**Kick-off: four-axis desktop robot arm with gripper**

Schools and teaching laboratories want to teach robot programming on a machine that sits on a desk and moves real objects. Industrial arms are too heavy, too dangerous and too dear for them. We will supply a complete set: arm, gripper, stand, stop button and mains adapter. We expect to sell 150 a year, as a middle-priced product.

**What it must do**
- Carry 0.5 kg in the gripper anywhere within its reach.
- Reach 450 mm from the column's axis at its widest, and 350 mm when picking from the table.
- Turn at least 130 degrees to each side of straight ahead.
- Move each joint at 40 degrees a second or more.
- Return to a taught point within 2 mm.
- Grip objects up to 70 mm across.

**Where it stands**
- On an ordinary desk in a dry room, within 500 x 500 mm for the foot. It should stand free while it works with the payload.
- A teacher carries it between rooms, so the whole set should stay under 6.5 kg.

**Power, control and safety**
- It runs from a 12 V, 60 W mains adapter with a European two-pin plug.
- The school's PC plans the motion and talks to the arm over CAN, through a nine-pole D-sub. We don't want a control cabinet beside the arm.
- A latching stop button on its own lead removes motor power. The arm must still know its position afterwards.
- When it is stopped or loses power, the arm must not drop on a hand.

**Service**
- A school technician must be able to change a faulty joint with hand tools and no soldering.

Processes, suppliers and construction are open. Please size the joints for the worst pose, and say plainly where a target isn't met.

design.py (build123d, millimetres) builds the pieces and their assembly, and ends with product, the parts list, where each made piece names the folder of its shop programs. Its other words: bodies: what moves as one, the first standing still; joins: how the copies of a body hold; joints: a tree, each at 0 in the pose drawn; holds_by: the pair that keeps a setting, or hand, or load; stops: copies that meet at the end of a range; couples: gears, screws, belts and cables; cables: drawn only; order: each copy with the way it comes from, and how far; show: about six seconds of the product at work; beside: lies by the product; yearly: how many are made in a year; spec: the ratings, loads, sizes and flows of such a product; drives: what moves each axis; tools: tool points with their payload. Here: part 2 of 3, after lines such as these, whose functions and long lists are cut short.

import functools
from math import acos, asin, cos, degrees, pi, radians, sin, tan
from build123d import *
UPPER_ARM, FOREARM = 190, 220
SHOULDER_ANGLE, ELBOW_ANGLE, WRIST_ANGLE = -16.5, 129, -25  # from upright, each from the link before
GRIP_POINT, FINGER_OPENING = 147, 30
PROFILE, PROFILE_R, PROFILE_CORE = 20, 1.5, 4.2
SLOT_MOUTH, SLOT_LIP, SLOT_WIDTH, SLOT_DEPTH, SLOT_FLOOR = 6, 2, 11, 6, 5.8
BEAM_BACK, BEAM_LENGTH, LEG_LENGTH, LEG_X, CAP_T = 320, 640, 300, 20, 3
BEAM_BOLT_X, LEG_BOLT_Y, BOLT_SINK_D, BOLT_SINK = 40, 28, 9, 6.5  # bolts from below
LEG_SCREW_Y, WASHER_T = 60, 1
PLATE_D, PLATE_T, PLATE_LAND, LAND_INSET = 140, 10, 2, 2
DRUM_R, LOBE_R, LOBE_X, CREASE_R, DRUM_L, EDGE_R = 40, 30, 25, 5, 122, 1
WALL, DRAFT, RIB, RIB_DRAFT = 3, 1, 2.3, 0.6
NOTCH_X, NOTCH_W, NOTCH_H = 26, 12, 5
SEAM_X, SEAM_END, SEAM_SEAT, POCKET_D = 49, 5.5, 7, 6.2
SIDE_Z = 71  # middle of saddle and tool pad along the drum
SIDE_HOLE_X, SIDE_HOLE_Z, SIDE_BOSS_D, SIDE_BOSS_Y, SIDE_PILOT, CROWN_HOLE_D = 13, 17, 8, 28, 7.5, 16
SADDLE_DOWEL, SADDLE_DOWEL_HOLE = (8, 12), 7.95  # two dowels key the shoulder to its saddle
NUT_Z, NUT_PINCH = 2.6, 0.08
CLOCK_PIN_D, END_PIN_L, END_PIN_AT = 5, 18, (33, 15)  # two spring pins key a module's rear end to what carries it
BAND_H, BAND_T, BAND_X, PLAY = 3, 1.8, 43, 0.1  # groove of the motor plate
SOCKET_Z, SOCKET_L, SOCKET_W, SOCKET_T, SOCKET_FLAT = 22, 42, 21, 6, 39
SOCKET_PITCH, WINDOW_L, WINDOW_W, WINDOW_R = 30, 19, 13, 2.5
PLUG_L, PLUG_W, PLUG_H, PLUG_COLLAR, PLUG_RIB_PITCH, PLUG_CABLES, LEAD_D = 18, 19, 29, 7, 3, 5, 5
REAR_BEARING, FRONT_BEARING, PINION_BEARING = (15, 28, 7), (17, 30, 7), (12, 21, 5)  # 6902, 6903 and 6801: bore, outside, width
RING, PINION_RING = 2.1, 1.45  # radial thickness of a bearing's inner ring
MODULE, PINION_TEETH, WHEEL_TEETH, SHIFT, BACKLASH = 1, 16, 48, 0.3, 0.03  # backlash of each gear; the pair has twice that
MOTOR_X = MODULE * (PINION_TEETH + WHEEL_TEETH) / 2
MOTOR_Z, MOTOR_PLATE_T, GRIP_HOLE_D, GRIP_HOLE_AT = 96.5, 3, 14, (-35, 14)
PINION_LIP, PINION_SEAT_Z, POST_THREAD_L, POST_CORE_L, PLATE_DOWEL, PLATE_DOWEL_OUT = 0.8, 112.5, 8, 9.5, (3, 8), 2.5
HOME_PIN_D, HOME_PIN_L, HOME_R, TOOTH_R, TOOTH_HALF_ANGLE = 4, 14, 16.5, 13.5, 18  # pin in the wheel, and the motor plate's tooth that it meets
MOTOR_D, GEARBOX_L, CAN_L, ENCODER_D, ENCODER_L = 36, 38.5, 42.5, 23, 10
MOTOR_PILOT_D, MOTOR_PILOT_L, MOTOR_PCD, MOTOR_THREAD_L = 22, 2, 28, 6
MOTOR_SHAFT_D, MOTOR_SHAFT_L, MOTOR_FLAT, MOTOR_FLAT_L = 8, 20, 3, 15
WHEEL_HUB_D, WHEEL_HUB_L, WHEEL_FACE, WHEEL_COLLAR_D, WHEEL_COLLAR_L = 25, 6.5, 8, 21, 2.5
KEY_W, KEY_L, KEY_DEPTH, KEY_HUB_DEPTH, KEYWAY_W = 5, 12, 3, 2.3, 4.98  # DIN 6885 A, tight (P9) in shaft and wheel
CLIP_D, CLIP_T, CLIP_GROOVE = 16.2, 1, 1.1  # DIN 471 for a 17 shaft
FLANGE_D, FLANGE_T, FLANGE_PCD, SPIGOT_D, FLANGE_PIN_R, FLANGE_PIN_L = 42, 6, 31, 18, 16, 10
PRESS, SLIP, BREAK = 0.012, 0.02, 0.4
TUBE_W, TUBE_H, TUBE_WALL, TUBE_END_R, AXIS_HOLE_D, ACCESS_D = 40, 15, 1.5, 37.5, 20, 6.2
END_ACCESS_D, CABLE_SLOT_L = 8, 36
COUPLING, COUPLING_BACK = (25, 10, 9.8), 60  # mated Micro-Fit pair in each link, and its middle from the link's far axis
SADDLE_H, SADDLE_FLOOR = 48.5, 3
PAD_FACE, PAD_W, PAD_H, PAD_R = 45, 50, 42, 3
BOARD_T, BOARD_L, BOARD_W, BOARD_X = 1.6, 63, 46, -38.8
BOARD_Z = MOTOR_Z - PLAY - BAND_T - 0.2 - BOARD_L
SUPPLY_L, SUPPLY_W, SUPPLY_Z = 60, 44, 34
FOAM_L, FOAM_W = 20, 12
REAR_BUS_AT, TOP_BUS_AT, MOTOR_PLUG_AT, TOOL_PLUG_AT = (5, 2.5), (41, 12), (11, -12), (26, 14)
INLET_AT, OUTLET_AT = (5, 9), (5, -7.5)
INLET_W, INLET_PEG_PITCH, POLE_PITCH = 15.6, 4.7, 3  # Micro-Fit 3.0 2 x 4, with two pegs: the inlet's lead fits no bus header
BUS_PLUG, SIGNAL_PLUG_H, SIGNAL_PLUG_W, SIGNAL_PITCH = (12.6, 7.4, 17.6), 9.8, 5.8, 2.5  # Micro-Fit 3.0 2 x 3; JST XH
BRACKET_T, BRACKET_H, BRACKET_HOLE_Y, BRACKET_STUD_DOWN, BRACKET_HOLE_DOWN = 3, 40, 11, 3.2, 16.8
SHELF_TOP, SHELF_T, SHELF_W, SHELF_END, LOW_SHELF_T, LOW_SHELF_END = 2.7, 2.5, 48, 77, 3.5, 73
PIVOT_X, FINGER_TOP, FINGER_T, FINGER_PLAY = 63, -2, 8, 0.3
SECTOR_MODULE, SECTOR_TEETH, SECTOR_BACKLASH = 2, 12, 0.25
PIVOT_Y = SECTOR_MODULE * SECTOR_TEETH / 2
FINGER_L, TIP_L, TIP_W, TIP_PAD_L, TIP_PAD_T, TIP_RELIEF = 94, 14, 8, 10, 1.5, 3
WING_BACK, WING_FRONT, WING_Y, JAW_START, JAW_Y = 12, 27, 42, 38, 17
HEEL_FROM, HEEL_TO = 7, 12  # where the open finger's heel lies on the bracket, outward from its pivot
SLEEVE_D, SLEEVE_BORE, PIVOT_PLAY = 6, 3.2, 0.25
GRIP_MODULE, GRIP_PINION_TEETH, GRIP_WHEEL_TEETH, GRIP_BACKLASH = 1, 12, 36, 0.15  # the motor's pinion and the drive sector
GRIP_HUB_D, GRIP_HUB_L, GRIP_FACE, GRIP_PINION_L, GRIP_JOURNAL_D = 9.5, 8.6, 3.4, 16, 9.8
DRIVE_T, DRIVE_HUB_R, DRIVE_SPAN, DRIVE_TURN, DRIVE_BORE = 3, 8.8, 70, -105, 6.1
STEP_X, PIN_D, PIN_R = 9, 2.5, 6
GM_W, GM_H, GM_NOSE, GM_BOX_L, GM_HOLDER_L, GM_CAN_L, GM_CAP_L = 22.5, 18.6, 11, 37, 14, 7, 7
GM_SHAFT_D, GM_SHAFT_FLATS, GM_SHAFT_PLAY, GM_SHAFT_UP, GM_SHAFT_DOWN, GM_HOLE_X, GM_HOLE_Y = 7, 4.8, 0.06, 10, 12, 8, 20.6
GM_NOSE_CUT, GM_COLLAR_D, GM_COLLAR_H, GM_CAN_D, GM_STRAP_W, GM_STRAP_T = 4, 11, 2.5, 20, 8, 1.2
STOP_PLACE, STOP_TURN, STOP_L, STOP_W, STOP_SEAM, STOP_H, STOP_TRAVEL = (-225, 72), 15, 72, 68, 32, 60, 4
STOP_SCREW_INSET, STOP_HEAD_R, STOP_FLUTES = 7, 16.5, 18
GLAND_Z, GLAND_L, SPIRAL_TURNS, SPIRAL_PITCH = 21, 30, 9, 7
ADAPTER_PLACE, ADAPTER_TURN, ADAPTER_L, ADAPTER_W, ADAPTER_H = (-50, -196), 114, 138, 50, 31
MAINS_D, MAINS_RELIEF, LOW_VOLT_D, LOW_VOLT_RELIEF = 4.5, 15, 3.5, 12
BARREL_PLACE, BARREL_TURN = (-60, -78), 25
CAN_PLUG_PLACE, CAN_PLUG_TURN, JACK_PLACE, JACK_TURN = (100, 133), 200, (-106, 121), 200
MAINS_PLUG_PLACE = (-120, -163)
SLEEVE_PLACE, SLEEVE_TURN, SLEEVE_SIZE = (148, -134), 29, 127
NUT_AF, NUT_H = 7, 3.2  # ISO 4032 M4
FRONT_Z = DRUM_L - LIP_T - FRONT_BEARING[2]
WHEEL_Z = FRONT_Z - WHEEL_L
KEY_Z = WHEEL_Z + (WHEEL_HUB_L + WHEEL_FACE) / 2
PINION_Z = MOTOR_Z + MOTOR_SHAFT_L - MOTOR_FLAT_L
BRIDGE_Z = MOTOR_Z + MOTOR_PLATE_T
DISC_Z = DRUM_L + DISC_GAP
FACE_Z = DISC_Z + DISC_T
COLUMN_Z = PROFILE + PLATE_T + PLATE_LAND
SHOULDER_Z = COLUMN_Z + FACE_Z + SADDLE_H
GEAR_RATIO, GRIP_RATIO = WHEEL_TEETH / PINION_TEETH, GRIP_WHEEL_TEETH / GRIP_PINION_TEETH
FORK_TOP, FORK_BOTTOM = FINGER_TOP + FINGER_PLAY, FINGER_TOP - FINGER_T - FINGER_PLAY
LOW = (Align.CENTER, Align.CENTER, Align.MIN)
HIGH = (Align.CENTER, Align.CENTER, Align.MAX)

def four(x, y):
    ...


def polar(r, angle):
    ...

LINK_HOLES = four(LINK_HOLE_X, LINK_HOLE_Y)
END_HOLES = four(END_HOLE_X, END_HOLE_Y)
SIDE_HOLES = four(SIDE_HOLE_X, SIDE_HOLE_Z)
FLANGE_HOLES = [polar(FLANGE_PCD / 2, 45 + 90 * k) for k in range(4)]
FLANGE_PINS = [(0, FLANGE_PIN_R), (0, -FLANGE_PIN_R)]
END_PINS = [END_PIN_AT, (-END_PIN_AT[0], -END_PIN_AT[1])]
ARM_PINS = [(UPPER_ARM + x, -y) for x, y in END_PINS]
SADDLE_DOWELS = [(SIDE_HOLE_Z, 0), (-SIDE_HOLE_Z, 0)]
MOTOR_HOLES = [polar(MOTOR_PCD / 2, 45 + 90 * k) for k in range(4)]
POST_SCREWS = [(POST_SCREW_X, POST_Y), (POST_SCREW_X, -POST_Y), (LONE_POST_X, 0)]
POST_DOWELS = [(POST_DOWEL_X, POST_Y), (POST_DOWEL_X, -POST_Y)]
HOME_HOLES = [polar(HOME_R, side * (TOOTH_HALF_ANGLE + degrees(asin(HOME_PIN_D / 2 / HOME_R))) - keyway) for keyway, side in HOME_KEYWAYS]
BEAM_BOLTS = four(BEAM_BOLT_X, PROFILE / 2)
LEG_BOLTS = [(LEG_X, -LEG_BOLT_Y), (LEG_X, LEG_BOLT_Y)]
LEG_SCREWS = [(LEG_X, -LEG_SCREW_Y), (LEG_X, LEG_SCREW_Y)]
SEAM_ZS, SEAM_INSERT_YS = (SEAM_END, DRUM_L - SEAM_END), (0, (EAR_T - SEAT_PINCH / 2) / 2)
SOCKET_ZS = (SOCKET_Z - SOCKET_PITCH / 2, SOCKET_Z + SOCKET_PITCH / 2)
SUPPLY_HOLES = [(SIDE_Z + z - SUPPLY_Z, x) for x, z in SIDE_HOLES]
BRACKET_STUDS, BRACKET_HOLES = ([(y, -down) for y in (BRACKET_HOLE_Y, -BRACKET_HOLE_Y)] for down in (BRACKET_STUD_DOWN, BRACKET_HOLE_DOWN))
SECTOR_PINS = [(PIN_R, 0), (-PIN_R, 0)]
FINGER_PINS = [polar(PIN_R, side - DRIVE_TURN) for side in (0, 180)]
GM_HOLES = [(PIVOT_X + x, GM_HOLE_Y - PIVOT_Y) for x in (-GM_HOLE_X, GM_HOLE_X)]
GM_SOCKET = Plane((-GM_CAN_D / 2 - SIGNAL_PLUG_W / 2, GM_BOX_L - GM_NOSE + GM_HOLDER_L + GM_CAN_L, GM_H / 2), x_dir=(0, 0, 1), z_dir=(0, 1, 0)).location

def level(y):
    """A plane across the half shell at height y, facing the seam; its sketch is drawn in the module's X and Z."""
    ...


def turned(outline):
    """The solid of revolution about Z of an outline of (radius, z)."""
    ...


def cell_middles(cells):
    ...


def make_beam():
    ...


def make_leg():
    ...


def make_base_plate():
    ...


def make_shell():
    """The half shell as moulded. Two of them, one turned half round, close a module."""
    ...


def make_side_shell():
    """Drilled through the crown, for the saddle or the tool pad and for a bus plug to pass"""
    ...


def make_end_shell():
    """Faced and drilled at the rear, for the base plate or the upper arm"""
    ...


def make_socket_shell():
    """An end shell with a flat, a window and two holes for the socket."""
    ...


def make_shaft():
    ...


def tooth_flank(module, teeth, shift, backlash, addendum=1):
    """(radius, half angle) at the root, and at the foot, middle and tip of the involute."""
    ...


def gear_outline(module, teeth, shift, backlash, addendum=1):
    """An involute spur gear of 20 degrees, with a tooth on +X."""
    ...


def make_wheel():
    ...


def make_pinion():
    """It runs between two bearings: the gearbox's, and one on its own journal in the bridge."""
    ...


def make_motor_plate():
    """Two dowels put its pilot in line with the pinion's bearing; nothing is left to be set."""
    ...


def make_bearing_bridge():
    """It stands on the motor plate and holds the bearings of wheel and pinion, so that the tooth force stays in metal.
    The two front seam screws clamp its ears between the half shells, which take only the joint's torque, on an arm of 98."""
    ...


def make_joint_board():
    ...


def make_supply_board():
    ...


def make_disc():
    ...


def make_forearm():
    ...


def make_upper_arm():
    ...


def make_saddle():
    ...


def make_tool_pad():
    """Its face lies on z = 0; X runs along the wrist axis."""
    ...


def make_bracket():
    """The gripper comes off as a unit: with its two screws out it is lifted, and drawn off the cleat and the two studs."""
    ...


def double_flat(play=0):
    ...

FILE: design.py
def finger_face(driven):
    """A finger about its pivot, with the gripper's middle at y = PIVOT_Y. The two differ in pivot hole and by half a tooth."""
    tip_in = PIVOT_Y - TIP_PAD_T - 0.05
    tip_out, tip_start, wing = tip_in - TIP_W, FINGER_L - TIP_L, PIVOT_Y - WING_Y
    hub = tooth_flank(SECTOR_MODULE, SECTOR_TEETH, 0, SECTOR_BACKLASH)[0][0]
    first, last = (60, 150) if driven else (45, 165)
    relief = (tip_start - TIP_RELIEF, tip_in - TIP_RELIEF)  # cut back, so that the pad meets the work first at every opening
    heel = [tuple(Vector(PAD_FACE + BRACKET_T - PIVOT_X, -out).rotate(Axis.Z, FINGER_OPENING))[:2] for out in (HEEL_FROM, HEEL_TO)]  # it stops the open finger on the bracket's back
    with BuildSketch() as sector:
        add(gear_outline(SECTOR_MODULE, SECTOR_TEETH, 0, SECTOR_BACKLASH, 0.85), rotation=180 / SECTOR_TEETH if driven else 0)
        Polygon((0, 0), *[polar(3 * PIVOT_Y, a) for a in (first, (first + last) / 2, last)], align=None, mode=Mode.INTERSECT)
    with BuildSketch() as face:
        with BuildLine():
            Polyline((tip_start, tip_out), (FINGER_L, tip_out), (FINGER_L, tip_in), (FINGER_L - TIP_PAD_L - 2, tip_in), relief)
            ThreePointArc(relief, ((JAW_START + tip_start) / 2 - 1, PIVOT_Y - JAW_Y), (JAW_START, PIVOT_Y - 4))
            Polyline((JAW_START, PIVOT_Y - 4), (JAW_START - 8, PIVOT_Y - 4), (WING_BACK + 2, 3), (0, 3), (-hub, 0), *heel, (WING_BACK - 3, -hub - 3), (WING_BACK, wing), (WING_FRONT, wing), (tip_start - 10, tip_out - 11))
            RadiusArc((tip_start - 10, tip_out - 11), (tip_start, tip_out), -20)
        make_face()
        fillet([v for v in face.vertices() if v.X > 1], 1.5)
        Circle(hub + 0.2)
        add(sector.sketch)
        with BuildSketch(mode=Mode.SUBTRACT) as window:
            Polygon((WING_BACK + 5, -4), (WING_BACK + 7, wing + 7), (WING_FRONT - 1, wing + 7), (JAW_START + 10, wing + 15), (JAW_START - 7, -1), align=None)
            fillet(window.vertices(), 2.5)
        Circle(((SLEEVE_D if driven else GRIP_HUB_D) + PIVOT_PLAY) / 2, mode=Mode.SUBTRACT)
    return face.sketch


def make_driven_finger():
    """It lies turned over in the gripper, so the step for the drive sector is on its underside."""
    with BuildPart() as finger:
        extrude(finger_face(True), amount=FINGER_T, dir=(0, 0, 1))
        with Locations((STEP_X, 0, 0)):
            Box(WING_Y, 2 * WING_Y, DRIVE_T, align=(Align.MAX, Align.CENTER, Align.MIN), mode=Mode.SUBTRACT)
        with Locations(*FINGER_PINS):
            Hole(PIN_D / 2)
    return finger.part


def make_idler_finger():
    """It turns freely on the hub of the motor's pinion, whose teeth lie in the step."""
    with BuildPart() as finger:
        extrude(finger_face(False), amount=FINGER_T, dir=(0, 0, 1))
        with Locations((STEP_X, 0, FINGER_T)):
            Box(WING_Y, 2 * WING_Y, DRIVE_T, align=(Align.MAX, Align.CENTER, Align.MAX), mode=Mode.SUBTRACT)
    return finger.part


def sector_face(rim):
    """A hub with a wedge of that rim, about +X."""
    with BuildSketch() as face:
        add(rim)
        Polygon((0, 0), polar(3 * PIVOT_Y, -DRIVE_SPAN / 2), polar(3 * PIVOT_Y, DRIVE_SPAN / 2), align=None, mode=Mode.INTERSECT)
        Circle(DRIVE_HUB_R)
    return face.sketch


def make_drive_sector():
    """Pinned on the driven finger"""
    with BuildPart() as sector:
        extrude(sector_face(gear_outline(GRIP_MODULE, GRIP_WHEEL_TEETH, -SHIFT, GRIP_BACKLASH)), amount=DRIVE_T, dir=(0, 0, 1))
        Hole(DRIVE_BORE / 2)
        with Locations(*SECTOR_PINS):
            Hole(PIN_D / 2)
    return sector.part


def make_gripper_pinion():
    """On the flats of the motor's shaft"""
    with BuildPart() as pinion:
        Cylinder(GRIP_HUB_D / 2, GRIP_PINION_L, align=LOW)
        chamfer(pinion.edges().filter_by(GeomType.CIRCLE), BREAK)
        with BuildSketch(Plane.XY.offset(GRIP_HUB_L)):
            add(gear_outline(GRIP_MODULE, GRIP_PINION_TEETH, SHIFT, GRIP_BACKLASH))
        extrude(amount=GRIP_FACE)
        extrude(double_flat(GM_SHAFT_PLAY), amount=GRIP_PINION_L, mode=Mode.SUBTRACT)
        with Locations((0, 0, GRIP_PINION_L)):
            Cone(0, GM_SHAFT_D / 2 + BREAK, GM_SHAFT_D / 2 + BREAK, align=HIGH, mode=Mode.SUBTRACT)
    return pinion.part


def tip_pad_face():
    with BuildSketch() as face:
        RectangleRounded(TIP_W + 2 * TIP_PAD_T, FINGER_T + 2 * TIP_PAD_T, 1)
        Rectangle(TIP_W - 0.8, FINGER_T - 0.8, mode=Mode.SUBTRACT)  # stretched over the fingertip
    return face.sketch


def make_tip_pad():
    with BuildPart() as pad:
        extrude(tip_pad_face(), amount=TIP_PAD_L)
    return pad.part


def make_pivot_sleeve():
    with BuildPart() as sleeve:
        Cylinder(SLEEVE_D / 2, FORK_TOP - FORK_BOTTOM, align=LOW)
        chamfer(sleeve.edges().filter_by(GeomType.CIRCLE), 0.3)
        Hole(SLEEVE_BORE / 2)
    return sleeve.part


# ================================================================ Bought parts


def hexagon(across_flats):
    with BuildSketch() as section:
        RegularPolygon(across_flats / 2, 6, major_radius=False)
    return section.sketch


def screw(outline, key, top, depth):
    """A screw from its outline, with a hexagon socket, or a cross recess if it has no key size."""
    with BuildPart() as body:
        add(turned(outline))
        with BuildSketch(Plane.XY.offset(top)):
            if key:
                add(hexagon(key))
            else:
                Rectangle(3, 0.7)
                Rectangle(0.7, 3)
        extrude(amount=-depth, mode=Mode.SUBTRACT)
    return body.part


def shank(d, length):
    return [(0, -length), (0.38 * d, -length), (d / 2, 0.12 * d - length)]


def make_cap_screw(d, length):
    head, key = {3: (5.5, 2.5), 4: (7, 3), 5: (8.5, 4)}[d]
    return screw([*shank(d, length), (d / 2, 0), (head / 2, 0), (head / 2, 0.9 * d), (0.45 * head, d), (0, d)], key, d, 0.55 * d)


def make_button_screw(d, length):
    head, high, key = 1.9 * d, 0.55 * d, {3: 2, 4: 2.5}[d]
    return screw([*shank(d, length), (d / 2, 0), (head / 2, 0), (head / 2, 0.15 * high), (0.45 * head, 0.4 * high), (0.22 * head, high), (0, high)], key, high, 0.6 * high)


def make_sunk_screw(d, length):
    return screw([*shank(d, length), (d / 2, -0.62 * d), (1.12 * d, 0), (0, 0)], {3: 2, 4: 2.5}[d], 0, 0.44 * d)


def make_tapping_screw(length):
    return screw([(0, -length), (0.3, -length), (1.45, 2.3 - length), (1.45, 0), (2.75, 0), (2.75, 1.4), (1.8, 2.4), (0, 2.4)], None, 2.4, 1.3)


def make_nut():
    with BuildPart() as nut:
        extrude(hexagon(NUT_AF), amount=NUT_H)
        Hole(4 / 2)
    return nut.part


def make_washer():
    """ISO 7089 M5."""
    return turned([(2.65, 0), (5, 0), (5, WASHER_T), (2.65, WASHER_T)])


def make_spring_pin(d, length):
    """ISO 8752, closed to a little over its hole."""
    with BuildPart() as pin:
        Cylinder(d / 2 + 0.03, length, align=LOW)
        chamfer(pin.edges().filter_by(GeomType.CIRCLE), 0.08 * d)
        Hole(0.3 * d)
        Box(d, 0.2, length, align=(Align.MIN, Align.CENTER, Align.MIN), mode=Mode.SUBTRACT)
    return pin.part


def make_dowel(d, length):
    """ISO 2338."""
    with BuildPart() as dowel:
        Cylinder(d / 2, length, align=LOW)
        chamfer(dowel.edges().filter_by(GeomType.CIRCLE), 0.1 * d)
    return dowel.part


def make_board_pad():
    """Foam behind the joint board, as the lobe squeezes it from 18 to 13"""
    with BuildPart() as pad:
        with BuildSketch():
            with Locations((-LOBE_X, 0)):
                Circle(LOBE_R - WALL + 0.3)
            with Locations((BOARD_X, 0)):
                Rectangle(LOBE_R, FOAM_W, align=(Align.MAX, Align.CENTER), mode=Mode.INTERSECT)
        extrude(amount=FOAM_L / 2, both=True)
    return pad.part


def make_insert(d, length):
    return turned([(d / 2, 0), (d / 2 + 0.5, 0), (d / 2 + 0.5, -length), (d / 2, -length)])


def make_inner_ring(bore, outside, width, thick=RING):
    return turned([(bore / 2, 0), (bore / 2 + thick, 0), (bore / 2 + thick, width), (bore / 2, width)])


def make_outer_ring(bore, outside, width, thick=RING):
    shield, ring, r = bore / 2 + thick + 0.2, outside / 2 - thick + 0.5, outside / 2
    return turned([(shield, 0.3), (ring, 0.3), (ring, 0), (r - 0.3, 0), (r, 0.3), (r, width - 0.3), (r - 0.3, width), (ring, width), (ring, width - 0.3), (shield, width - 0.3)])


def make_key():
    with BuildPart() as key:
        with BuildSketch(Plane.YZ):
            SlotOverall(KEY_L - 0.1, KEY_W, rotation=90)
        extrude(amount=KEY_W)
    return key.part


def make_circlip():
    with BuildPart() as clip:
        with BuildSketch():
            with Locations((0.5, 0)):
                Circle(CLIP_D / 2 + 1.8)
            with Locations(*[polar(CLIP_D / 2 + 1.9, 180 + a) for a in (-16, 16)]):
                Circle(2)
                Circle(0.85, mode=Mode.SUBTRACT)
            Circle(CLIP_D / 2, mode=Mode.SUBTRACT)
            Rectangle(CLIP_D, 1.4, align=(Align.MAX, Align.CENTER), mode=Mode.SUBTRACT)
        extrude(amount=CLIP_T)
    return clip.part


def make_gearmotor():
    """Planetary gearbox, brushed motor and encoder; the mounting face lies on z = 0."""
    r, pilot, can, back = MOTOR_D / 2, (MOTOR_PILOT_D - SLIP) / 2, -GEARBOX_L - CAN_L, -GEARBOX_L - CAN_L - ENCODER_L
    with BuildPart() as motor:
        add(turned([(0, back), (ENCODER_D / 2, back), (ENCODER_D / 2, can), (r - 1.5, can), (r - 0.2, can + 1.3), (r - 0.2, -GEARBOX_L - 2), (r - 2, -GEARBOX_L), (r, -GEARBOX_L), (r, 0), (pilot, 0), (pilot, MOTOR_PILOT_L - BREAK), (pilot - BREAK, MOTOR_PILOT_L), (0, MOTOR_PILOT_L)]))
        with Locations((0, ENCODER_D / 2 + 1.5, can)):  # the encoder's socket with its plug
            Box(10, 7, 6.5, align=HIGH)
        with Locations((0, 0, MOTOR_PILOT_L)):
            Hole(MOTOR_SHAFT_D / 2 + SLIP, 14)
        with Locations(*MOTOR_HOLES):
            Cylinder(3 / 2, MOTOR_THREAD_L + 1, align=HIGH, mode=Mode.SUBTRACT)
    return motor.part


def make_gearmotor_shaft():
    with BuildPart() as shaft:
        with Locations((0, 0, MOTOR_SHAFT_L)):
            Cylinder((MOTOR_SHAFT_D - SLIP) / 2, MOTOR_SHAFT_L + 11.9, align=HIGH)
        with Locations((MOTOR_FLAT, 0, MOTOR_SHAFT_L)):
            Box(MOTOR_SHAFT_D, MOTOR_SHAFT_D, MOTOR_FLAT_L, align=(Align.MIN, Align.CENTER, Align.MAX), mode=Mode.SUBTRACT)
    return shaft.part


def make_upright_bus_plug():
    length, width, high = BUS_PLUG
    with BuildPart() as plug:
        Box(length, width, 9.9, align=LOW)
        Box(length - 2.8, width - 0.6, high, align=LOW)
        with Locations((0, width / 2, 7)):  # latch
            Box(3.4, 3, 8, align=LOW)
    return plug.part


def make_lying_bus_plug(width=BUS_PLUG[0]):
    _, high, length = BUS_PLUG
    with BuildPart() as plug:
        Box(9.9, width, high, align=LOW)
        with Locations((4, 0, 0.3)):
            Box(length - 1, width - 2.8, high - 0.6, align=(Align.MAX, Align.CENTER, Align.MIN))
        with Locations((-6, 0, high)):  # latch
            Box(8, 3.4, 3)
    return plug.part


def make_link_coupling():
    """The plug of one module's lead, latched in the free receptacle of the next one's"""
    length, width, high = COUPLING
    with BuildPart() as coupling:
        Box(length, width, BUS_PLUG[1], align=LOW)
        chamfer(coupling.edges().filter_by(Axis.Y), BREAK)
        Box(8, 3.4, high, align=LOW)  # latch
    return coupling.part


def make_signal_plug(poles):
    with BuildPart() as plug:
        Box((poles + 1) * SIGNAL_PITCH, SIGNAL_PLUG_W, 7, align=LOW)
        Box((poles + 0.3) * SIGNAL_PITCH, SIGNAL_PLUG_W - 1.6, SIGNAL_PLUG_H, align=LOW)
    return plug.part


def make_gripper_motor():
    """Plastic spur gearbox with the holder of its motor, about the output shaft; the motor lies along +Y."""
    with BuildPart() as case:
        with BuildSketch() as plan:
            with Locations((0, -GM_NOSE)):
                Rectangle(GM_W, GM_BOX_L, align=(Align.CENTER, Align.MIN))
            chamfer(plan.vertices().group_by(Axis.Y)[0], GM_NOSE_CUT)
            fillet(plan.vertices().filter_by_position(Axis.Y, -GM_NOSE, 0), 3)
        extrude(amount=GM_H)
        fillet(case.edges().group_by(Axis.Z)[-1], 0.8)
        extrude(motor_section(GM_BOX_L - GM_NOSE, GM_W, GM_H - 1), amount=-GM_HOLDER_L)
        with Locations((0, -GM_NOSE, GM_H / 2)):  # mounting lug
            Box(5, 5, 2.5)
        Cylinder(GM_COLLAR_D / 2, GM_H + GM_COLLAR_H, align=LOW)
        with BuildSketch(Plane.YZ) as strap:  # it hooks on the gearbox and holds the motor in
            start, end = GM_BOX_L - GM_NOSE - 4, GM_BOX_L - GM_NOSE + GM_HOLDER_L + GM_CAN_L + GM_CAP_L
            with Locations((start, GM_H / 2)):
                Rectangle(end + GM_STRAP_T - start, GM_H + 2 * GM_STRAP_T, align=(Align.MIN, Align.CENTER))
            fillet(strap.vertices().group_by(Axis.X)[-1], 2 * GM_STRAP_T)
            with Locations((start, GM_H / 2)):
                Rectangle(end - start, GM_H - 1, align=(Align.MIN, Align.CENTER), mode=Mode.SUBTRACT)
            Rectangle(2 * (GM_BOX_L - GM_NOSE + GM_HOLDER_L), GM_H, align=(Align.CENTER, Align.MAX), mode=Mode.SUBTRACT)
        extrude(amount=GM_STRAP_W / 2, both=True)
        Hole(GM_SHAFT_D / 2 + 0.55)
        with Locations((0, 0, GM_H / 2)):
            Cylinder(GM_SHAFT_D + 0.5, 3.2, mode=Mode.SUBTRACT)
        with Locations((GM_HOLE_X, GM_HOLE_Y), (-GM_HOLE_X, GM_HOLE_Y)):
            Cylinder(3 / 2, GM_H / 2, align=LOW, mode=Mode.SUBTRACT)
    return case.part


def motor_section(y, diameter, flats):
    with BuildSketch(level(y) * Pos(0, GM_H / 2)) as section:
        Circle(diameter / 2)
        Rectangle(2 * diameter, flats, mode=Mode.INTERSECT)
    return section.sketch


def make_gripper_motor_can():
    with BuildPart() as can:
        extrude(motor_section(GM_BOX_L - GM_NOSE + GM_HOLDER_L, GM_CAN_D, 15), amount=-GM_CAN_L)
    return can.part


def make_gripper_motor_cap():
    with BuildPart() as cap:
        extrude(motor_section(GM_BOX_L - GM_NOSE + GM_HOLDER_L + GM_CAN_L, GM_CAN_D, 16), amount=-GM_CAP_L)
        fillet(cap.edges().group_by(Axis.Y)[-1], 2)
        with Locations(GM_SOCKET):  # the motor's two-pole socket
            Box(3 * SIGNAL_PITCH + 1.6, SIGNAL_PLUG_W + 1.6, GM_CAP_L, align=LOW)
            with Locations((0, 0, 1)):
                Box(3 * SIGNAL_PITCH - 0.04, SIGNAL_PLUG_W - 0.04, 7, align=LOW, mode=Mode.SUBTRACT)
    return cap.part


def make_gripper_motor_shaft():
    with BuildPart() as shaft:
        with BuildSketch(Plane.XY.offset(-GM_SHAFT_DOWN)):
            add(double_flat())
        extrude(amount=GM_SHAFT_DOWN + GM_H + GM_SHAFT_UP)
        Cylinder(GM_SHAFT_D / 2 + 0.5, GM_H + GM_COLLAR_H + 0.5, align=LOW)
        with Locations((0, 0, GM_H / 2)):  # the last gear, inside the case
            Cylinder(GM_SHAFT_D, 3)
    return shaft.part


def make_socket():
    """Its flange lies on z = 0, with X along the column."""
    with BuildPart() as socket:
        with BuildSketch():
            RectangleRounded(SOCKET_L, SOCKET_W, 1.5)
        extrude(amount=SOCKET_T)
        chamfer(socket.edges().group_by(Axis.Z)[-1], 0.8)
        with Locations(*[(x, y, SOCKET_T - 1) for x, y in four(SOCKET_L / 2 - 3.5, SOCKET_W / 2 - 2.2)]):  # lugs that guide the plug's ears
            Box(5, 2.6, 5, align=LOW)
        with BuildSketch():
            RectangleRounded(WINDOW_L - 0.6, WINDOW_W - 0.6, WINDOW_R)
        extrude(amount=-5)
        with Locations((0, 0, SOCKET_T)):
            Box(WINDOW_L - 3, WINDOW_W - 3, 8, align=HIGH, mode=Mode.SUBTRACT)
        with Locations((SOCKET_PITCH / 2, 0), (-SOCKET_PITCH / 2, 0)):
            Hole(3 / 2)
    return socket.part


def make_plug():
    with BuildPart() as plug:
        Box(PLUG_H - 1.6, PLUG_W - 1.6, PLUG_L, align=LOW)
        chamfer(plug.edges().group_by(Axis.Z)[-1] + plug.edges().filter_by(Axis.Z), 1.2)
        with BuildSketch():  # collar of the hood
            RectangleRounded(PLUG_H, PLUG_W, 1.2)
        extrude(amount=PLUG_COLLAR)
        with Locations(*[(0, 0, PLUG_COLLAR + k * PLUG_RIB_PITCH) for k in (1, 2, 3)]):  # grip ribs
            Box(PLUG_H - 8, PLUG_W - 0.4, PLUG_RIB_PITCH / 2, align=HIGH)
        with BuildSketch():  # ears with the two locking screws
            RectangleRounded(SOCKET_L - 1, PLUG_W - 6, 2)
        extrude(amount=2)
        with Locations((SOCKET_L / 2 - 3.5, 0), (3.5 - SOCKET_L / 2, 0)):
            Cylinder(2.4, 5, align=LOW)
            with Locations((0, 0, 5)):
                Box(0.8, 5, 1, align=HIGH, mode=Mode.SUBTRACT)
        Box(WINDOW_L - 2.95, WINDOW_W - 2.95, 7.5, align=HIGH)
        with BuildSketch(Plane.XY.offset(PLUG_L)):
            with Locations((PLUG_CABLES, 0)):
                Circle(3.7)
            with Locations((-PLUG_CABLES, 0)):
                SlotCenterToCenter(LEAD_D, LEAD_D + 0.4, rotation=90)
        extrude(amount=-3, mode=Mode.SUBTRACT)
    return plug.part


def make_end_cap():
    with BuildPart() as cap:
        with BuildSketch():
            RectangleRounded(PROFILE, PROFILE, PROFILE_R)
        extrude(amount=CAP_T)
        chamfer(cap.edges().group_by(Axis.Z)[-1], 0.6)
        Cylinder(PROFILE_CORE / 2 + 0.04, 7, align=HIGH)
    return cap.part


def make_slot_nut():
    """Its shoulders lie on z = 0, under the slot's lips."""
    with BuildPart() as nut:
        with BuildSketch(Plane.YZ):
            Polygon((2.9, 1.5), (-2.9, 1.5), (-2.9, 0), (-5, 0), (-5, -1.4), (-3.2, -3.2), (3.2, -3.2), (5, -1.4), (5, 0), (2.9, 0), align=None)
        extrude(amount=6, both=True)
        Hole(5 / 2)
    return nut.part


def stop_plan(z):
    with BuildSketch(Plane.XY.offset(z)) as plan:
        RectangleRounded(STOP_L, STOP_W, 5)
    return plan.sketch


def make_stop_box():
    """Lower part of the stop box, with its cable gland and spiral bend guard on +X."""
    side = Plane((STOP_L / 2, 0, GLAND_Z), z_dir=(1, 0, 0))
    with BuildPart() as guard:
        extrude(hexagon(19), amount=5)
        Cylinder(7.5, GLAND_L, align=LOW)
        with BuildSketch(Plane.XY.offset(9)):
            add(hexagon(19))
        extrude(amount=11)
        with Locations((0, 0, 20)):
            Cone(9.4, 8, GLAND_L - 20, align=LOW)
        Hole(3.7)
        with BuildLine() as coil:
            Helix(SPIRAL_PITCH, SPIRAL_TURNS * SPIRAL_PITCH, 6, center=(0, 0, GLAND_L - 3))
        with BuildSketch(Plane.XZ):
            with Locations((6, GLAND_L - 3)):
                Rectangle(3.6, 3.6)
        sweep(path=coil.line, is_frenet=True)
    with BuildPart() as box:
        extrude(stop_plan(0), amount=STOP_SEAM)
        chamfer(box.edges().group_by(Axis.Z)[0], 1.5)
        add(side * guard.part)
    return box.part


def make_stop_lid():
    with BuildPart() as lid:
        extrude(stop_plan(STOP_SEAM), amount=STOP_H - STOP_SEAM)
        fillet(lid.edges().group_by(Axis.Z)[-1], 2.5)
        with Locations((0, 0, STOP_H)):
            Cylinder(16.5, 5, align=LOW)
            Cylinder(14.5, 15, align=LOW)
        with Locations((0, 0, STOP_H + 15)):
            Hole(13.6, STOP_TRAVEL + 8)
        with Locations(*[(x, y, STOP_H) for x, y in four(STOP_L / 2 - STOP_SCREW_INSET, STOP_W / 2 - STOP_SCREW_INSET)]):  # the lid's four captive screws
            Hole(3.5, 3)
            with Locations((0, 0, -3)):
                add(make_tapping_screw(9.5))
    return lid.part


def make_stop_button():
    with BuildPart() as button:
        with BuildSketch(Plane.XZ):
            with BuildLine():
                Polyline((0, 42), (0, 7), (13.5, 7), (13.5, 21), (STOP_HEAD_R, 21), (STOP_HEAD_R, 36))
                RadiusArc((STOP_HEAD_R, 36), (0, 42), -26)
            make_face()
        revolve(axis=Axis.Z)
        with BuildSketch(Plane.XY.offset(24)):  # flutes to twist it free by
            with PolarLocations(STOP_HEAD_R + 2.4, STOP_FLUTES):
                Circle(3)
        extrude(amount=STOP_H, mode=Mode.SUBTRACT)
    return button.part


def make_adapter():
    """The mains cord leaves at +X, the 12 V lead at -X."""
    with BuildPart() as adapter:
        Box(ADAPTER_L, ADAPTER_W, ADAPTER_H, align=LOW)
        fillet(adapter.edges(), 3.5)
        with BuildSketch(Plane.XY.offset(ADAPTER_H / 2)):  # seam
            Rectangle(2 * ADAPTER_L, 2 * ADAPTER_W)
            RectangleRounded(ADAPTER_L - 1, ADAPTER_W - 1, 3, mode=Mode.SUBTRACT)
        extrude(amount=0.8, mode=Mode.SUBTRACT)
        with Locations((12 - ADAPTER_L / 2, 9 - ADAPTER_W / 2, ADAPTER_H)):  # lamp
            Hole(2, 0.8)
    return adapter.part


def make_strain_relief(cord, length):
    """Ribbed grommet that is moulded on a cord of the adapter."""
    with BuildPart() as grommet:
        Cone(cord + 2, cord, length, align=LOW)
        with BuildSketch(*[Plane.XY.offset(z) for z in range(3, length - 1, 3)]):
            Circle(2 * cord)
            Circle(cord - 0.6, mode=Mode.SUBTRACT)
        extrude(amount=1.2, mode=Mode.SUBTRACT)
        Hole(cord / 2)
    return grommet.part


def make_barrel_plug():
    """5.5 x 2.1 barrel plug, with its tip at the origin."""
    return turned([(1.05, 0), (2.75, 0), (2.75, -9.5), (4, -9.5), (4, -16), (5.5, -16), (5.5, -32), (2.8, -42), (0, -42), (0, -9), (1.05, -9)])


def make_supply_jack():
    """5.5 x 2.1 jack on the branched cable, with its mouth at the origin."""
    return turned([(2.8, 0), (5.5, 0), (5.5, -24), (3.2, -34), (0, -34), (0, -10), (2.8, -10)])


def make_mains_plug():
    """Europlug to EN 50075, with the roots of its pins at the origin"""
    with BuildPart() as plug:
        with BuildSketch(Plane.YZ * Pos(0, 7)):
            Polygon((17.5, 0), (10.5, 7), (-10.5, 7), (-17.5, 0), (-10.5, -7), (10.5, -7), align=None)
        extrude(amount=-28)
        with Locations(Plane((-28, 0, 7), z_dir=(-1, 0, 0))):
            Cone(6, 4, 10, align=LOW)
        with Locations(*[Plane.YZ * Pos(y, 7) for y in (-9.5, 9.5)]):
            Cylinder(2, 19, align=LOW)
    return plug.part


def make_can_plug():
    """Hood of a nine-pole D-sub, with its cable at -X."""
    with BuildPart() as hood:
        with BuildSketch():
            Polygon((20, 16), (-8, 16), (-20, 7), (-20, -7), (-8, -16), (20, -16), align=None)
        extrude(amount=16)
        chamfer(hood.edges().group_by(Axis.Z)[-1], 1.5)
        with BuildSketch(Plane.YZ.offset(20) * Pos(0, 8)) as shroud:
            Trapezoid(17, 8, 80)
            fillet(shroud.vertices(), 2)
        extrude(amount=6)
        with Locations(*[(4, 4 * k, 16) for k in (-1, 0, 1)]):
            Box(20, 1.5, 1, mode=Mode.SUBTRACT)
    return hood.part


def make_disc_sleeve():
    with BuildPart() as sleeve:
        Box(SLEEVE_SIZE, SLEEVE_SIZE, 1, align=LOW)
        Cylinder(60, 1.8, align=LOW)
    return sleeve.part


# ================================================================ Where things stand


def frame(origin, x, z):
    return Plane(origin, x_dir=x, z_dir=z).location


def ahead(angle):
    """The direction in the arm's plane at that angle from upright."""
    return Vector(sin(radians(angle)), 0, cos(radians(angle)))


def seat(place, origin, way, x=None):
    """A place for a screw or insert whose head looks that way."""
    return place * Plane(origin, x_dir=x, z_dir=way).location


def spot(place, *local):
    return [round(v, 3) for v in (place * Pos(*local)).position]


def heading(place, *local):
    return [round(v, 5) for v in (place * Pos(*local)).position - place.position]


ALONG_UPPER, ALONG_FORE, ALONG_HAND = ahead(SHOULDER_ANGLE), ahead(SHOULDER_ANGLE + ELBOW_ANGLE), ahead(SHOULDER_ANGLE + ELBOW_ANGLE + WRIST_ANGLE)
FAR, NEAR, UP = Vector(0, 1, 0), Vector(0, -1, 0), Vector(0, 0, 1)
SHOULDER_AT = Vector(0, -SIDE_Z, SHOULDER_Z)
ELBOW_AT = SHOULDER_AT + FAR * FACE_Z + ALONG_UPPER * UPPER_ARM
WRIST_AT = ELBOW_AT + ALONG_FORE * FOREARM
# Base, shoulder, elbow and wrist: the frame of each housing, and of its output shaft
AXES = ("base", "shoulder", "elbow", "wrist")
HOUSINGS = [frame((0, 0, COLUMN_Z), (1, 0, 0), UP), frame(SHOULDER_AT, (-1, 0, 0), FAR), frame(ELBOW_AT, ALONG_UPPER, NEAR), frame(WRIST_AT, FAR.cross(-ALONG_HAND), NEAR)]
OUTPUTS = [frame((0, 0, COLUMN_Z), FAR, UP), frame(SHOULDER_AT, ALONG_UPPER, FAR), frame(ELBOW_AT, ALONG_FORE, NEAR), frame(WRIST_AT, ALONG_FORE, NEAR)]
BASE, SHOULDER, ELBOW, WRIST = HOUSINGS
HALF_TURN = Rot(0, 0, 180)
HALVES = [place * turn for place in HOUSINGS for turn in (HALF_TURN, Rot(0, 0, 0))]
NUT_HALVES = (0, 1, 4, 5)  # those of base and elbow
PINIONS = [h * Pos(MOTOR_X, 0, MOTOR_Z) * Rot(0, 0, 180 / PINION_TEETH - GEAR_RATIO * (h.inverse() * o).orientation.Z) for h, o in zip(HOUSINGS, OUTPUTS)]
BOARDS = [h * frame((BOARD_X, 0, BOARD_Z), UP, (1, 0, 0)) for h in HOUSINGS]
SUPPLY = BASE * frame((0, -SIDE_BOSS_Y, SUPPLY_Z), UP, FAR)
SOCKET = BASE * frame((0, -SOCKET_FLAT, SOCKET_Z), UP, NEAR)
FACES = [o * Pos(0, 0, FACE_Z) for o in OUTPUTS]
COUPLINGS = [face * Pos(length - COUPLING_BACK, NOTCH_H / 2, TUBE_H - TUBE_WALL) * Rot(180, 0, 0) for face, length in zip(FACES[1:], (UPPER_ARM, FOREARM))]
PAD = WRIST * frame((0, -PAD_FACE, SIDE_Z), UP, FAR)
HAND = frame(WRIST_AT + NEAR * SIDE_Z, ALONG_HAND, ALONG_HAND.cross(FAR))
GRIPPER_MOTOR = HAND * Pos(PIVOT_X, -PIVOT_Y, SHELF_TOP)
GRIPPER_PLUG = GRIPPER_MOTOR * GM_SOCKET * Pos(0, 0, 1)

FINGERS = [HAND * Pos(PIVOT_X, PIVOT_Y, FINGER_TOP) * Rot(180, 0, 0), HAND * Pos(PIVOT_X, -PIVOT_Y, FINGER_TOP - FINGER_T)]
DRIVE_SECTOR = HAND * Pos(PIVOT_X, PIVOT_Y, FINGER_TOP - DRIVE_T) * Rot(0, 0, DRIVE_TURN)
WORLD = Location()
STOP = Pos(*STOP_PLACE) * Rot(0, 0, STOP_TURN)
ADAPTER = Pos(*ADAPTER_PLACE) * Rot(0, 0, ADAPTER_TURN)
BARREL = Pos(*BARREL_PLACE, 5.5) * Rot(0, 0, BARREL_TURN) * Rot(0, 90, 0)
JACK = Pos(*JACK_PLACE, 5.5) * Rot(0, 0, JACK_TURN) * Rot(0, 90, 0)
CAN_PLUG = Pos(*CAN_PLUG_PLACE) * Rot(0, 0, CAN_PLUG_TURN)
MAINS_PLUG = Pos(*MAINS_PLUG_PLACE) * Rot(0, 0, ADAPTER_TURN)

if __name__ == "__main__":
    leg, end_cap, slot_nut = make_leg(), make_end_cap(), make_slot_nut()
    shell, side_shell, end_shell = make_shell(), make_side_shell(), make_end_shell()
    shaft, wheel, pinion, disc, motor_plate, joint_board = make_shaft(), make_wheel(), make_pinion(), make_disc(), make_motor_plate(), make_joint_board()
    gearmotor, gearmotor_shaft, key, circlip, nut, tip_pad = make_gearmotor(), make_gearmotor_shaft(), make_key(), make_circlip(), make_nut(), make_tip_pad()
    rear_inner, rear_outer, front_inner, front_outer = make_inner_ring(*REAR_BEARING), make_outer_ring(*REAR_BEARING), make_inner_ring(*FRONT_BEARING), make_outer_ring(*FRONT_BEARING)
    upright_plug, lying_plug, motor_plug, two_pole_plug = make_upright_bus_plug(), make_lying_bus_plug(), make_signal_plug(6), make_signal_plug(2)
    bridge, pinion_inner, pinion_outer = make_bearing_bridge(), make_inner_ring(*PINION_BEARING, PINION_RING), make_outer_ring(*PINION_BEARING, PINION_RING)
    home_pin, flange_pin, end_pin = make_spring_pin(HOME_PIN_D, HOME_PIN_L), make_spring_pin(CLOCK_PIN_D, FLANGE_PIN_L), make_spring_pin(CLOCK_PIN_D, END_PIN_L)
    plate_dowel, saddle_dowel, coupling = make_dowel(*PLATE_DOWEL), make_dowel(*SADDLE_DOWEL), make_link_coupling()
    m3_insert, short_insert, m4_insert, bridge_screw = make_insert(3, 5), make_insert(3, 4), make_insert(4, 6), make_button_screw(3, 10)
    seam_screw, motor_screw, flange_screw, foot_screw = make_cap_screw(3, 16), make_button_screw(3, 8), make_sunk_screw(4, 10), make_sunk_screw(4, 20)
    link_screw, saddle_screw, board_screw, elbow_screw = make_tapping_screw(9.5), make_tapping_screw(13), make_tapping_screw(8), make_button_screw(4, 8)
    stand_bolt, leg_screw, shoulder_screw, pad_screw = make_cap_screw(5, 20), make_cap_screw(5, 16), make_cap_screw(4, 20), make_cap_screw(4, 16)
    socket_screw, short_cap_screw, stud_screw, gripper_screw = make_cap_screw(3, 6), make_cap_screw(3, 8), make_cap_screw(3, 4), make_sunk_screw(3, 12)
    washer, spring_pin, board_pad = make_washer(), make_spring_pin(PIN_D, FINGER_T), make_board_pad()
    on_board = lambda board, at: board * Pos(*at, BOARD_T)
    assembly = Compound(children=[
        Pos(0, 0, 0) * make_beam(),  # Beam-1
        *[Pos(LEG_X, 0, 0) * Rot(0, 0, turn) * leg for turn in (-90, 90)],  # Leg
        *[place * end_cap for place in (*[frame((BEAM_LENGTH - BEAM_BACK, y, PROFILE / 2), FAR, (1, 0, 0)) for y in cell_middles(2)], frame((LEG_X, -PROFILE - LEG_LENGTH, PROFILE / 2), UP, NEAR))],  # End cap
        Pos(0, 0, PROFILE) * make_base_plate(),  # Base plate-1
        *[seat(WORLD, (x, y, BOLT_SINK), -UP) * stand_bolt for x, y in BEAM_BOLTS + LEG_BOLTS],  # Stand bolt
        *[Pos(x, y, PROFILE - SLOT_LIP) * Rot(0, 0, 90) * slot_nut for x, y in LEG_SCREWS],  # Slot nut
        *[Pos(x, y, PROFILE + PLATE_T) * washer for x, y in LEG_SCREWS],  # Leg washer
        *[Pos(x, y, PROFILE + PLATE_T + WASHER_T) * leg_screw for x, y in LEG_SCREWS],  # Leg screw
        *[seat(WORLD, (x, y, PROFILE + 0.02), -UP) * foot_screw for x, y in END_HOLES],  # Foot screw
        *[place * end_pin for place in (*[Pos(x, y, PROFILE) for x, y in END_PINS], *[FACES[1] * Pos(x, y, TUBE_H - END_PIN_L) for x, y in ARM_PINS])],  # End pin
        HALVES[0] * make_socket_shell(),  # Socket shell-1
        *[HALVES[k] * end_shell for k in (1, 4, 5)],  # End shell
        *[HALVES[k] * side_shell for k in (2, 6)],  # Side shell
        *[HALVES[k] * shell for k in (3, 7)],  # Shell
        *[seat(half, (SEAM_X, y, z), NEAR) * m3_insert for half in HALVES for y, z in zip(SEAM_INSERT_YS, SEAM_ZS)],  # Seam insert
        *[seat(half, (-SEAM_X, SEAM_SEAT, z), FAR) * seam_screw for half in HALVES for z in SEAM_ZS],  # Seam screw
        *[HALVES[k] * Pos(x, y, NUT_Z) * Rot(0, 0, 90) * nut for k in NUT_HALVES for x, y in END_HOLES[:2]],  # End nut
        *[o * shaft for o in OUTPUTS],  # Shaft
        *[o * rear_inner for o in OUTPUTS],  # Rear inner ring
        *[h * rear_outer for h in HOUSINGS],  # Rear outer ring
        *[o * Pos(0, 0, FRONT_Z) * front_inner for o in OUTPUTS],  # Front inner ring
        *[h * Pos(0, 0, FRONT_Z) * front_outer for h in HOUSINGS],  # Front outer ring
        *[o * Pos(FRONT_BEARING[0] / 2 - KEY_DEPTH, 0, KEY_Z) * key for o in OUTPUTS],  # Key
        *[o * Pos(0, 0, WHEEL_Z) * wheel for o in OUTPUTS],  # Wheel
        *[o * Pos(0, 0, WHEEL_Z - CLIP_T) * circlip for o in OUTPUTS],  # Circlip
        *[h * Pos(0, 0, MOTOR_Z) * motor_plate for h in HOUSINGS],  # Motor plate
        *[o * Pos(*at, WHEEL_Z + WHEEL_HUB_L + WHEEL_FACE - HOME_PIN_L) * home_pin for o, at in zip(OUTPUTS, HOME_HOLES)],  # Home pin
        *[h * Pos(0, 0, BRIDGE_Z) * bridge for h in HOUSINGS],  # Bearing bridge
        *[h * Pos(x, y, BRIDGE_Z - PLATE_DOWEL_OUT) * plate_dowel for h in HOUSINGS for x, y in POST_DOWELS],  # Plate dowel
        *[seat(h, (x, y, MOTOR_Z), -UP) * bridge_screw for h in HOUSINGS for x, y in POST_SCREWS],  # Bridge screw
        BASE * Pos(MOTOR_X, 0, MOTOR_Z) * gearmotor,  # Base motor-1
        SHOULDER * Pos(MOTOR_X, 0, MOTOR_Z) * gearmotor,  # Shoulder motor-1
        ELBOW * Pos(MOTOR_X, 0, MOTOR_Z) * gearmotor,  # Elbow motor-1
        WRIST * Pos(MOTOR_X, 0, MOTOR_Z) * gearmotor,  # Wrist motor-1
        PINIONS[0] * gearmotor_shaft,  # Base motor shaft-1
        PINIONS[1] * gearmotor_shaft,  # Shoulder motor shaft-1
        PINIONS[2] * gearmotor_shaft,  # Elbow motor shaft-1
        PINIONS[3] * gearmotor_shaft,  # Wrist motor shaft-1
        *[h * Pos(MOTOR_X + x, y, MOTOR_Z + MOTOR_PLATE_T) * motor_screw for h in HOUSINGS for x, y in MOTOR_HOLES],  # Motor screw
        *[p * Pos(0, 0, PINION_Z - MOTOR_Z) * pinion for p in PINIONS],  # Pinion
        *[p * Pos(0, 0, PINION_SEAT_Z - MOTOR_Z) * pinion_inner for p in PINIONS],  # Pinion inner ring
        *[h * Pos(MOTOR_X, 0, PINION_SEAT_Z) * pinion_outer for h in HOUSINGS],  # Pinion outer ring
        *[o * Pos(0, 0, DISC_Z) * disc for o in OUTPUTS],  # Disc
        *[face * Pos(x, y, -0.02) * flange_screw for face in FACES for x, y in FLANGE_HOLES],  # Flange screw
        *[face * Pos(x, y, -FLANGE_PIN_L) * flange_pin for face in FACES for x, y in FLANGE_PINS],  # Flange pin
        *[b * joint_board for b in BOARDS],  # Joint board
        *[h * Pos(0, 0, BOARD_Z + BOARD_L / 2) * board_pad for h in HOUSINGS],  # Board pad
        *[on_board(b, TOP_BUS_AT) * upright_plug for b in BOARDS],  # Upright bus plug
        *[on_board(b, REAR_BUS_AT) * lying_plug for b in BOARDS],  # Lying bus plug
        *[on_board(b, MOTOR_PLUG_AT) * motor_plug for b in BOARDS],  # Motor plug
        *[on_board(b, TOOL_PLUG_AT) * two_pole_plug for b in BOARDS],  # Tool plug
        SUPPLY * make_supply_board(),  # Supply board-1
        on_board(SUPPLY, INLET_AT) * make_lying_bus_plug(INLET_W),  # Inlet plug-1
        on_board(SUPPLY, OUTLET_AT) * lying_plug,  # Outlet plug-1
        *[on_board(SUPPLY, at) * board_screw for at in SUPPLY_HOLES],  # Board screw
        SOCKET * make_socket(),  # Socket-1
        SOCKET * Pos(0, 0, SOCKET_T) * make_plug(),  # Plug-1
        *[seat(BASE, (0, WALL + 0.1 - DRUM_R, z), FAR) * socket_screw for z in SOCKET_ZS],  # Socket screw
        FACES[0] * make_saddle(),  # Saddle-1
        *[FACES[0] * Pos(x, y, SADDLE_FLOOR) * saddle_screw for x, y in LINK_HOLES],  # Saddle screw
        *[FACES[0] * Pos(x, y) * saddle_dowel for x, y in SADDLE_DOWELS],  # Saddle dowel
        *[seat(place, (z, x, 0), -UP) * m4_insert for place in (FACES[0], PAD) for x, z in SIDE_HOLES],  # Cradle insert
        *[seat(SHOULDER, (x, -SIDE_BOSS_Y, SIDE_Z + z), FAR) * shoulder_screw for x, z in SIDE_HOLES],  # Shoulder screw
        FACES[1] * make_upper_arm(),  # Upper arm-1
        *[FACES[1] * Pos(UPPER_ARM + x, y, TUBE_WALL) * elbow_screw for x, y in END_HOLES],  # Elbow screw
        FACES[2] * make_forearm(),  # Forearm-1
        *[face * Pos(x, y, TUBE_WALL) * link_screw for face in FACES[1:] for x, y in LINK_HOLES],  # Link screw
        *[place * coupling for place in COUPLINGS],  # Link coupling
        PAD * make_tool_pad(),  # Tool pad-1
        *[seat(WRIST, (x, -SIDE_BOSS_Y, SIDE_Z + z), FAR) * pad_screw for x, z in SIDE_HOLES],  # Pad screw
        *[seat(PAD, (x, y, 0), -UP) * short_insert for x, y in BRACKET_STUDS + BRACKET_HOLES],  # Pad insert
        HAND * make_bracket(),  # Bracket-1
        *[seat(HAND, (PAD_FACE, y, z), (1, 0, 0)) * stud_screw for y, z in BRACKET_STUDS],  # Upper bracket screw
        *[seat(HAND, (PAD_FACE + BRACKET_T, y, z), (1, 0, 0)) * short_cap_screw for y, z in BRACKET_HOLES],  # Lower bracket screw
        GRIPPER_MOTOR * make_gripper_motor(),  # Gripper motor-1
        GRIPPER_MOTOR * make_gripper_motor_can(),  # Gripper motor can-1
        GRIPPER_MOTOR * make_gripper_motor_cap(),  # Gripper motor cap-1
        GRIPPER_MOTOR * make_gripper_motor_shaft(),  # Gripper motor shaft-1
        GRIPPER_PLUG * two_pole_plug,  # Gripper plug-1
        *[seat(HAND, (x, y, FORK_TOP + 0.04), -UP) * gripper_screw for x, y in GM_HOLES],  # Gripper motor screw
        HAND * Pos(PIVOT_X, -PIVOT_Y, FINGER_TOP - DRIVE_T + PLAY - GRIP_HUB_L) * make_gripper_pinion(),  # Gripper pinion-1
        DRIVE_SECTOR * make_drive_sector(),  # Drive sector-1
        *[DRIVE_SECTOR * Pos(x, y, DRIVE_T - FINGER_T) * spring_pin for x, y in SECTOR_PINS],  # Sector pin
        FINGERS[0] * make_driven_finger(),  # Driven finger-1
        FINGERS[1] * make_idler_finger(),  # Idler finger-1
        *[seat(f, (FINGER_L - TIP_PAD_L - 1, PIVOT_Y - TIP_PAD_T - 0.05 - TIP_W / 2, FINGER_T / 2), (1, 0, 0), FAR) * tip_pad for f in FINGERS],  # Tip pad
        HAND * Pos(PIVOT_X, PIVOT_Y, FORK_BOTTOM) * make_pivot_sleeve(),  # Pivot sleeve-1
        HAND * Pos(PIVOT_X, PIVOT_Y, FORK_TOP + 4) * short_insert,  # Pivot insert-1
        seat(HAND, (PIVOT_X, PIVOT_Y, FORK_BOTTOM - LOW_SHELF_T + 0.04), -UP) * make_sunk_screw(3, 16),  # Pivot screw-1
        STOP * make_stop_box(),  # Stop box-1
        STOP * make_stop_lid(),  # Stop lid-1
        STOP * Pos(0, 0, STOP_H) * make_stop_button(),  # Stop button-1
        ADAPTER * make_adapter(),  # Adapter-1
        seat(ADAPTER, (ADAPTER_L / 2, 0, ADAPTER_H / 2), (1, 0, 0)) * make_strain_relief(MAINS_D, MAINS_RELIEF),  # Mains strain relief-1
        seat(ADAPTER, (-ADAPTER_L / 2, 0, ADAPTER_H / 2), (-1, 0, 0)) * make_strain_relief(LOW_VOLT_D, LOW_VOLT_RELIEF),  # Lead strain relief-1
        MAINS_PLUG * make_mains_plug(),  # Mains plug-1
        BARREL * make_barrel_plug(),  # Barrel plug-1
        JACK * make_supply_jack(),  # Supply jack-1
        CAN_PLUG * make_can_plug(),  # CAN plug-1
        Pos(*SLEEVE_PLACE) * Rot(0, 0, SLEEVE_TURN) * make_disc_sleeve(),  # Software disc-1
    ])

# ================================================================ Product


def copies(name, count=1, lot=0):
    """The names of that lot of copies: the third lot of four is -9 to -12."""
    return [f"{name}-{lot * count + k + 1}" for k in range(count)]


def put(names, place=WORLD, way=None, travel=30):
    names = [names] if isinstance(names, str) else names
    return {"put": names, "from": heading(place, *way), "travel": travel} if way else {"put": names}


def put_by(name, place, *moves):
    """Put in by several straight moves, which are listed from its place outward."""
    return {"put": [name], "path": [heading(place, *move) for move in moves]}


def thread(d, pitch, start, end):
    return {"male": False, "d": d, "pitch": pitch, "from": list(start), "to": list(end)}


PLUS_X, PLUS_Y, PLUS_Z, MINUS_X, MINUS_Y, MINUS_Z = (1, 0, 0), (0, 1, 0), (0, 0, 1), (-1, 0, 0), (0, -1, 0), (0, 0, -1)
HALF_NAMES = ["Socket shell-1", "End shell-1", "Side shell-1", "Shell-1", "End shell-2", "End shell-3", "Side shell-2", "Shell-2"]
HOUSING_BODIES = ("stand", "turret", "upper arm", "hand")
HEADERS = ("Upright bus plug", "Lying bus plug", "Motor plug", "Tool plug")
# Gearbox ratio, rated N m of the gearmotor, and degrees a second of the joint
GEARMOTORS = [(139, 2.2, 45), (189, 3.0, 45), (139, 2.2, 45), (100, 1.6, 60)]
MESH_EFFICIENCY, PEAK = 0.95, 1.6
# The gripper's motor gives 7.1 N at each pad: at a friction of 0.7 and a margin of 2 the pads hold 0.5 kg. A smoother object of that weight hangs by its form in the hollow of the jaws, hand down.
GRIP_TORQUE, GRIP_CLUTCH, GRIP_EFFICIENCY = 0.45, 0.63, 0.9


def housing_copies(k):
    n = k + 1
    return [*HALF_NAMES[2 * k:2 * k + 2], *copies("Seam insert", 4, k), *copies("Seam screw", 4, k), *copies("Motor screw", 4, k), *copies("Bridge screw", 3, k), *copies("Plate dowel", 2, k), f"{AXES[k].title()} motor-1",
            *[f"{name}-{n}" for name in ("Rear outer ring", "Front outer ring", "Pinion outer ring", "Bearing bridge", "Motor plate", "Joint board", "Board pad", *HEADERS)]]


def output_copies(k):
    return [*[f"{name}-{k + 1}" for name in ("Shaft", "Rear inner ring", "Front inner ring", "Key", "Wheel", "Home pin", "Circlip", "Disc")], *copies("Flange screw", 4, k), *copies("Flange pin", 2, k)]


def module_joins(k):
    n, halves = k + 1, (2 * k, 2 * k + 1)
    return [*[[f"{name}-{n}", f"Shaft-{n}", "press"] for name in ("Rear inner ring", "Front inner ring", "Key")], [f"Home pin-{n}", f"Wheel-{n}", "press"],
            *[[name, f"Bearing bridge-{n}", "press"] for name in (f"Front outer ring-{n}", f"Pinion outer ring-{n}", *copies("Plate dowel", 2, k))],
            *[[pin, f"{name}-{n}", "press"] for pin in copies("Flange pin", 2, k) for name in ("Shaft", "Disc")],
            *[[f"{name}-{n}", HALF_NAMES[h], "clamp"] for name in ("Rear outer ring", "Bearing bridge") for h in halves],
            *[[insert, HALF_NAMES[h], "press"] for h in halves for insert in copies("Seam insert", 2, h)],
            *[[f"{name}-{n}", f"Joint board-{n}", "solder"] for name in HEADERS], [f"Board pad-{n}", f"Joint board-{n}", "glue"], [f"Pinion-{n}", f"{AXES[k].title()} motor shaft-1", "glue"]]


def half_group(h, *more):
    """A half shell gets its inserts, and the nuts or fittings that it carries."""
    nuts = [put(copies("End nut", 2, NUT_HALVES.index(h)), HALVES[h], MINUS_Y)] if h in NUT_HALVES else []
    return {"group": f"half {h + 1}", "steps": [put(HALF_NAMES[h]), put(copies("Seam insert", 2, h), HALVES[h], MINUS_Y), *nuts, *more]}


def inner_groups(k):
    """Motor, bridge, wheel and board of one module are built aside. The drive is then one unit, whose mesh is greased and tried on the bench."""
    n, axis, h, o = k + 1, AXES[k], HOUSINGS[k], OUTPUTS[k]
    rings = lambda bearing: [f"{bearing} inner ring-{n}", f"{bearing} outer ring-{n}"]
    motor = [put(f"Motor plate-{n}"), put([f"{axis.title()} motor-1", f"{axis.title()} motor shaft-1"], h, MINUS_Z), put(copies("Motor screw", 4, k), h, PLUS_Z), put(f"Pinion-{n}", h, PLUS_Z)]
    bridge = [put(f"Bearing bridge-{n}"), put(rings("Front"), h, PLUS_Z), put(rings("Pinion"), h, PLUS_Z), put(copies("Plate dowel", 2, k), h, MINUS_Z)]
    wheel = [put(f"Wheel-{n}"), put(f"Home pin-{n}", h, MINUS_Z)]
    drive = [put(f"Shaft-{n}"), put(copies("Flange pin", 2, k), h, PLUS_Z), put(f"@{axis} bridge", h, MINUS_Z, 130), put_by(f"Key-{n}", o, (2 * KEY_W, 0, 0), (0, 0, -30)), put(f"@{axis} wheel", h, MINUS_Z, 125),
             put(f"Circlip-{n}", h, MINUS_Z, 105), put(f"@{axis} motor", h, MINUS_Z, 130), put(copies("Bridge screw", 3, k), h, MINUS_Z, 110), put(rings("Rear"), h, MINUS_Z)]
    board = [put(f"Joint board-{n}"), put([f"{name}-{n}" for name in HEADERS], h, PLUS_X), put(f"Board pad-{n}", h, MINUS_X)]
    return [{"group": f"{axis} {name}", "steps": steps} for name, steps in (("motor", motor), ("bridge", bridge), ("wheel", wheel), ("drive", drive), ("board", board))]


def closing(k):
    """Board and drive are laid in the first half, the second is screwed on, and the disc goes on the flange."""
    axis, h = AXES[k], HOUSINGS[k]
    return [put(f"@{axis} board", h, PLUS_Y, 60), put(f"@{axis} drive", h, PLUS_Y, 80), put(f"@half {2 * k + 2}", h, PLUS_Y, 60),
            put(copies("Seam screw", 2, 2 * k), h, MINUS_Y), put(copies("Seam screw", 2, 2 * k + 1), h, PLUS_Y), put(f"Disc-{k + 1}", h, PLUS_Z), put(copies("Flange screw", 4, k), h, PLUS_Z)]


def coupling_step(k):
    """It is mated in the link's slot, and pushed back into the tube."""
    return put_by(f"Link coupling-{k + 1}", FACES[k + 1], (COUPLING_BACK - CABLE_SLOT_L / 2, -NOTCH_H / 2, 0), (0, 0, -30))


def way(body, place, *points):
    """Points of a cable, each (x, y, z, dx, dy, dz) in that place."""
    return [[body, spot(place, *p[:3]), heading(place, *Vector(*p[3:]).normalized())] for p in points]


def back(points):
    return [[body, at, [-v for v in along]] for body, at, along in reversed(points)]


def lying(*points):
    """Points of a loose cable on the table, each heading from the one before to the one after."""
    return way("stand", WORLD, *[(*p, *(Vector(*points[min(k + 1, len(points) - 1)]) - Vector(*points[max(k - 1, 0)]))) for k, p in enumerate(points)])


BUS_D, BEND_R, CORE_D, PAIR_D, SLACK_Y = 4.6, 14, 1.7, 2.2, 14
LANE_Y, OUTER_LANE, INNER_LANE = -NOTCH_H / 2, -NOTCH_X - 2.5, -NOTCH_X + 2.5
BOARD_TOP = BOARD_X + BOARD_T
TOP_BUS = (BOARD_TOP + BUS_PLUG[2], -TOP_BUS_AT[1], BOARD_Z + TOP_BUS_AT[0])
REAR_BUS = (BOARD_TOP + BUS_PLUG[1] / 2, -REAR_BUS_AT[1], BOARD_Z + REAR_BUS_AT[0] + 5 - BUS_PLUG[2])
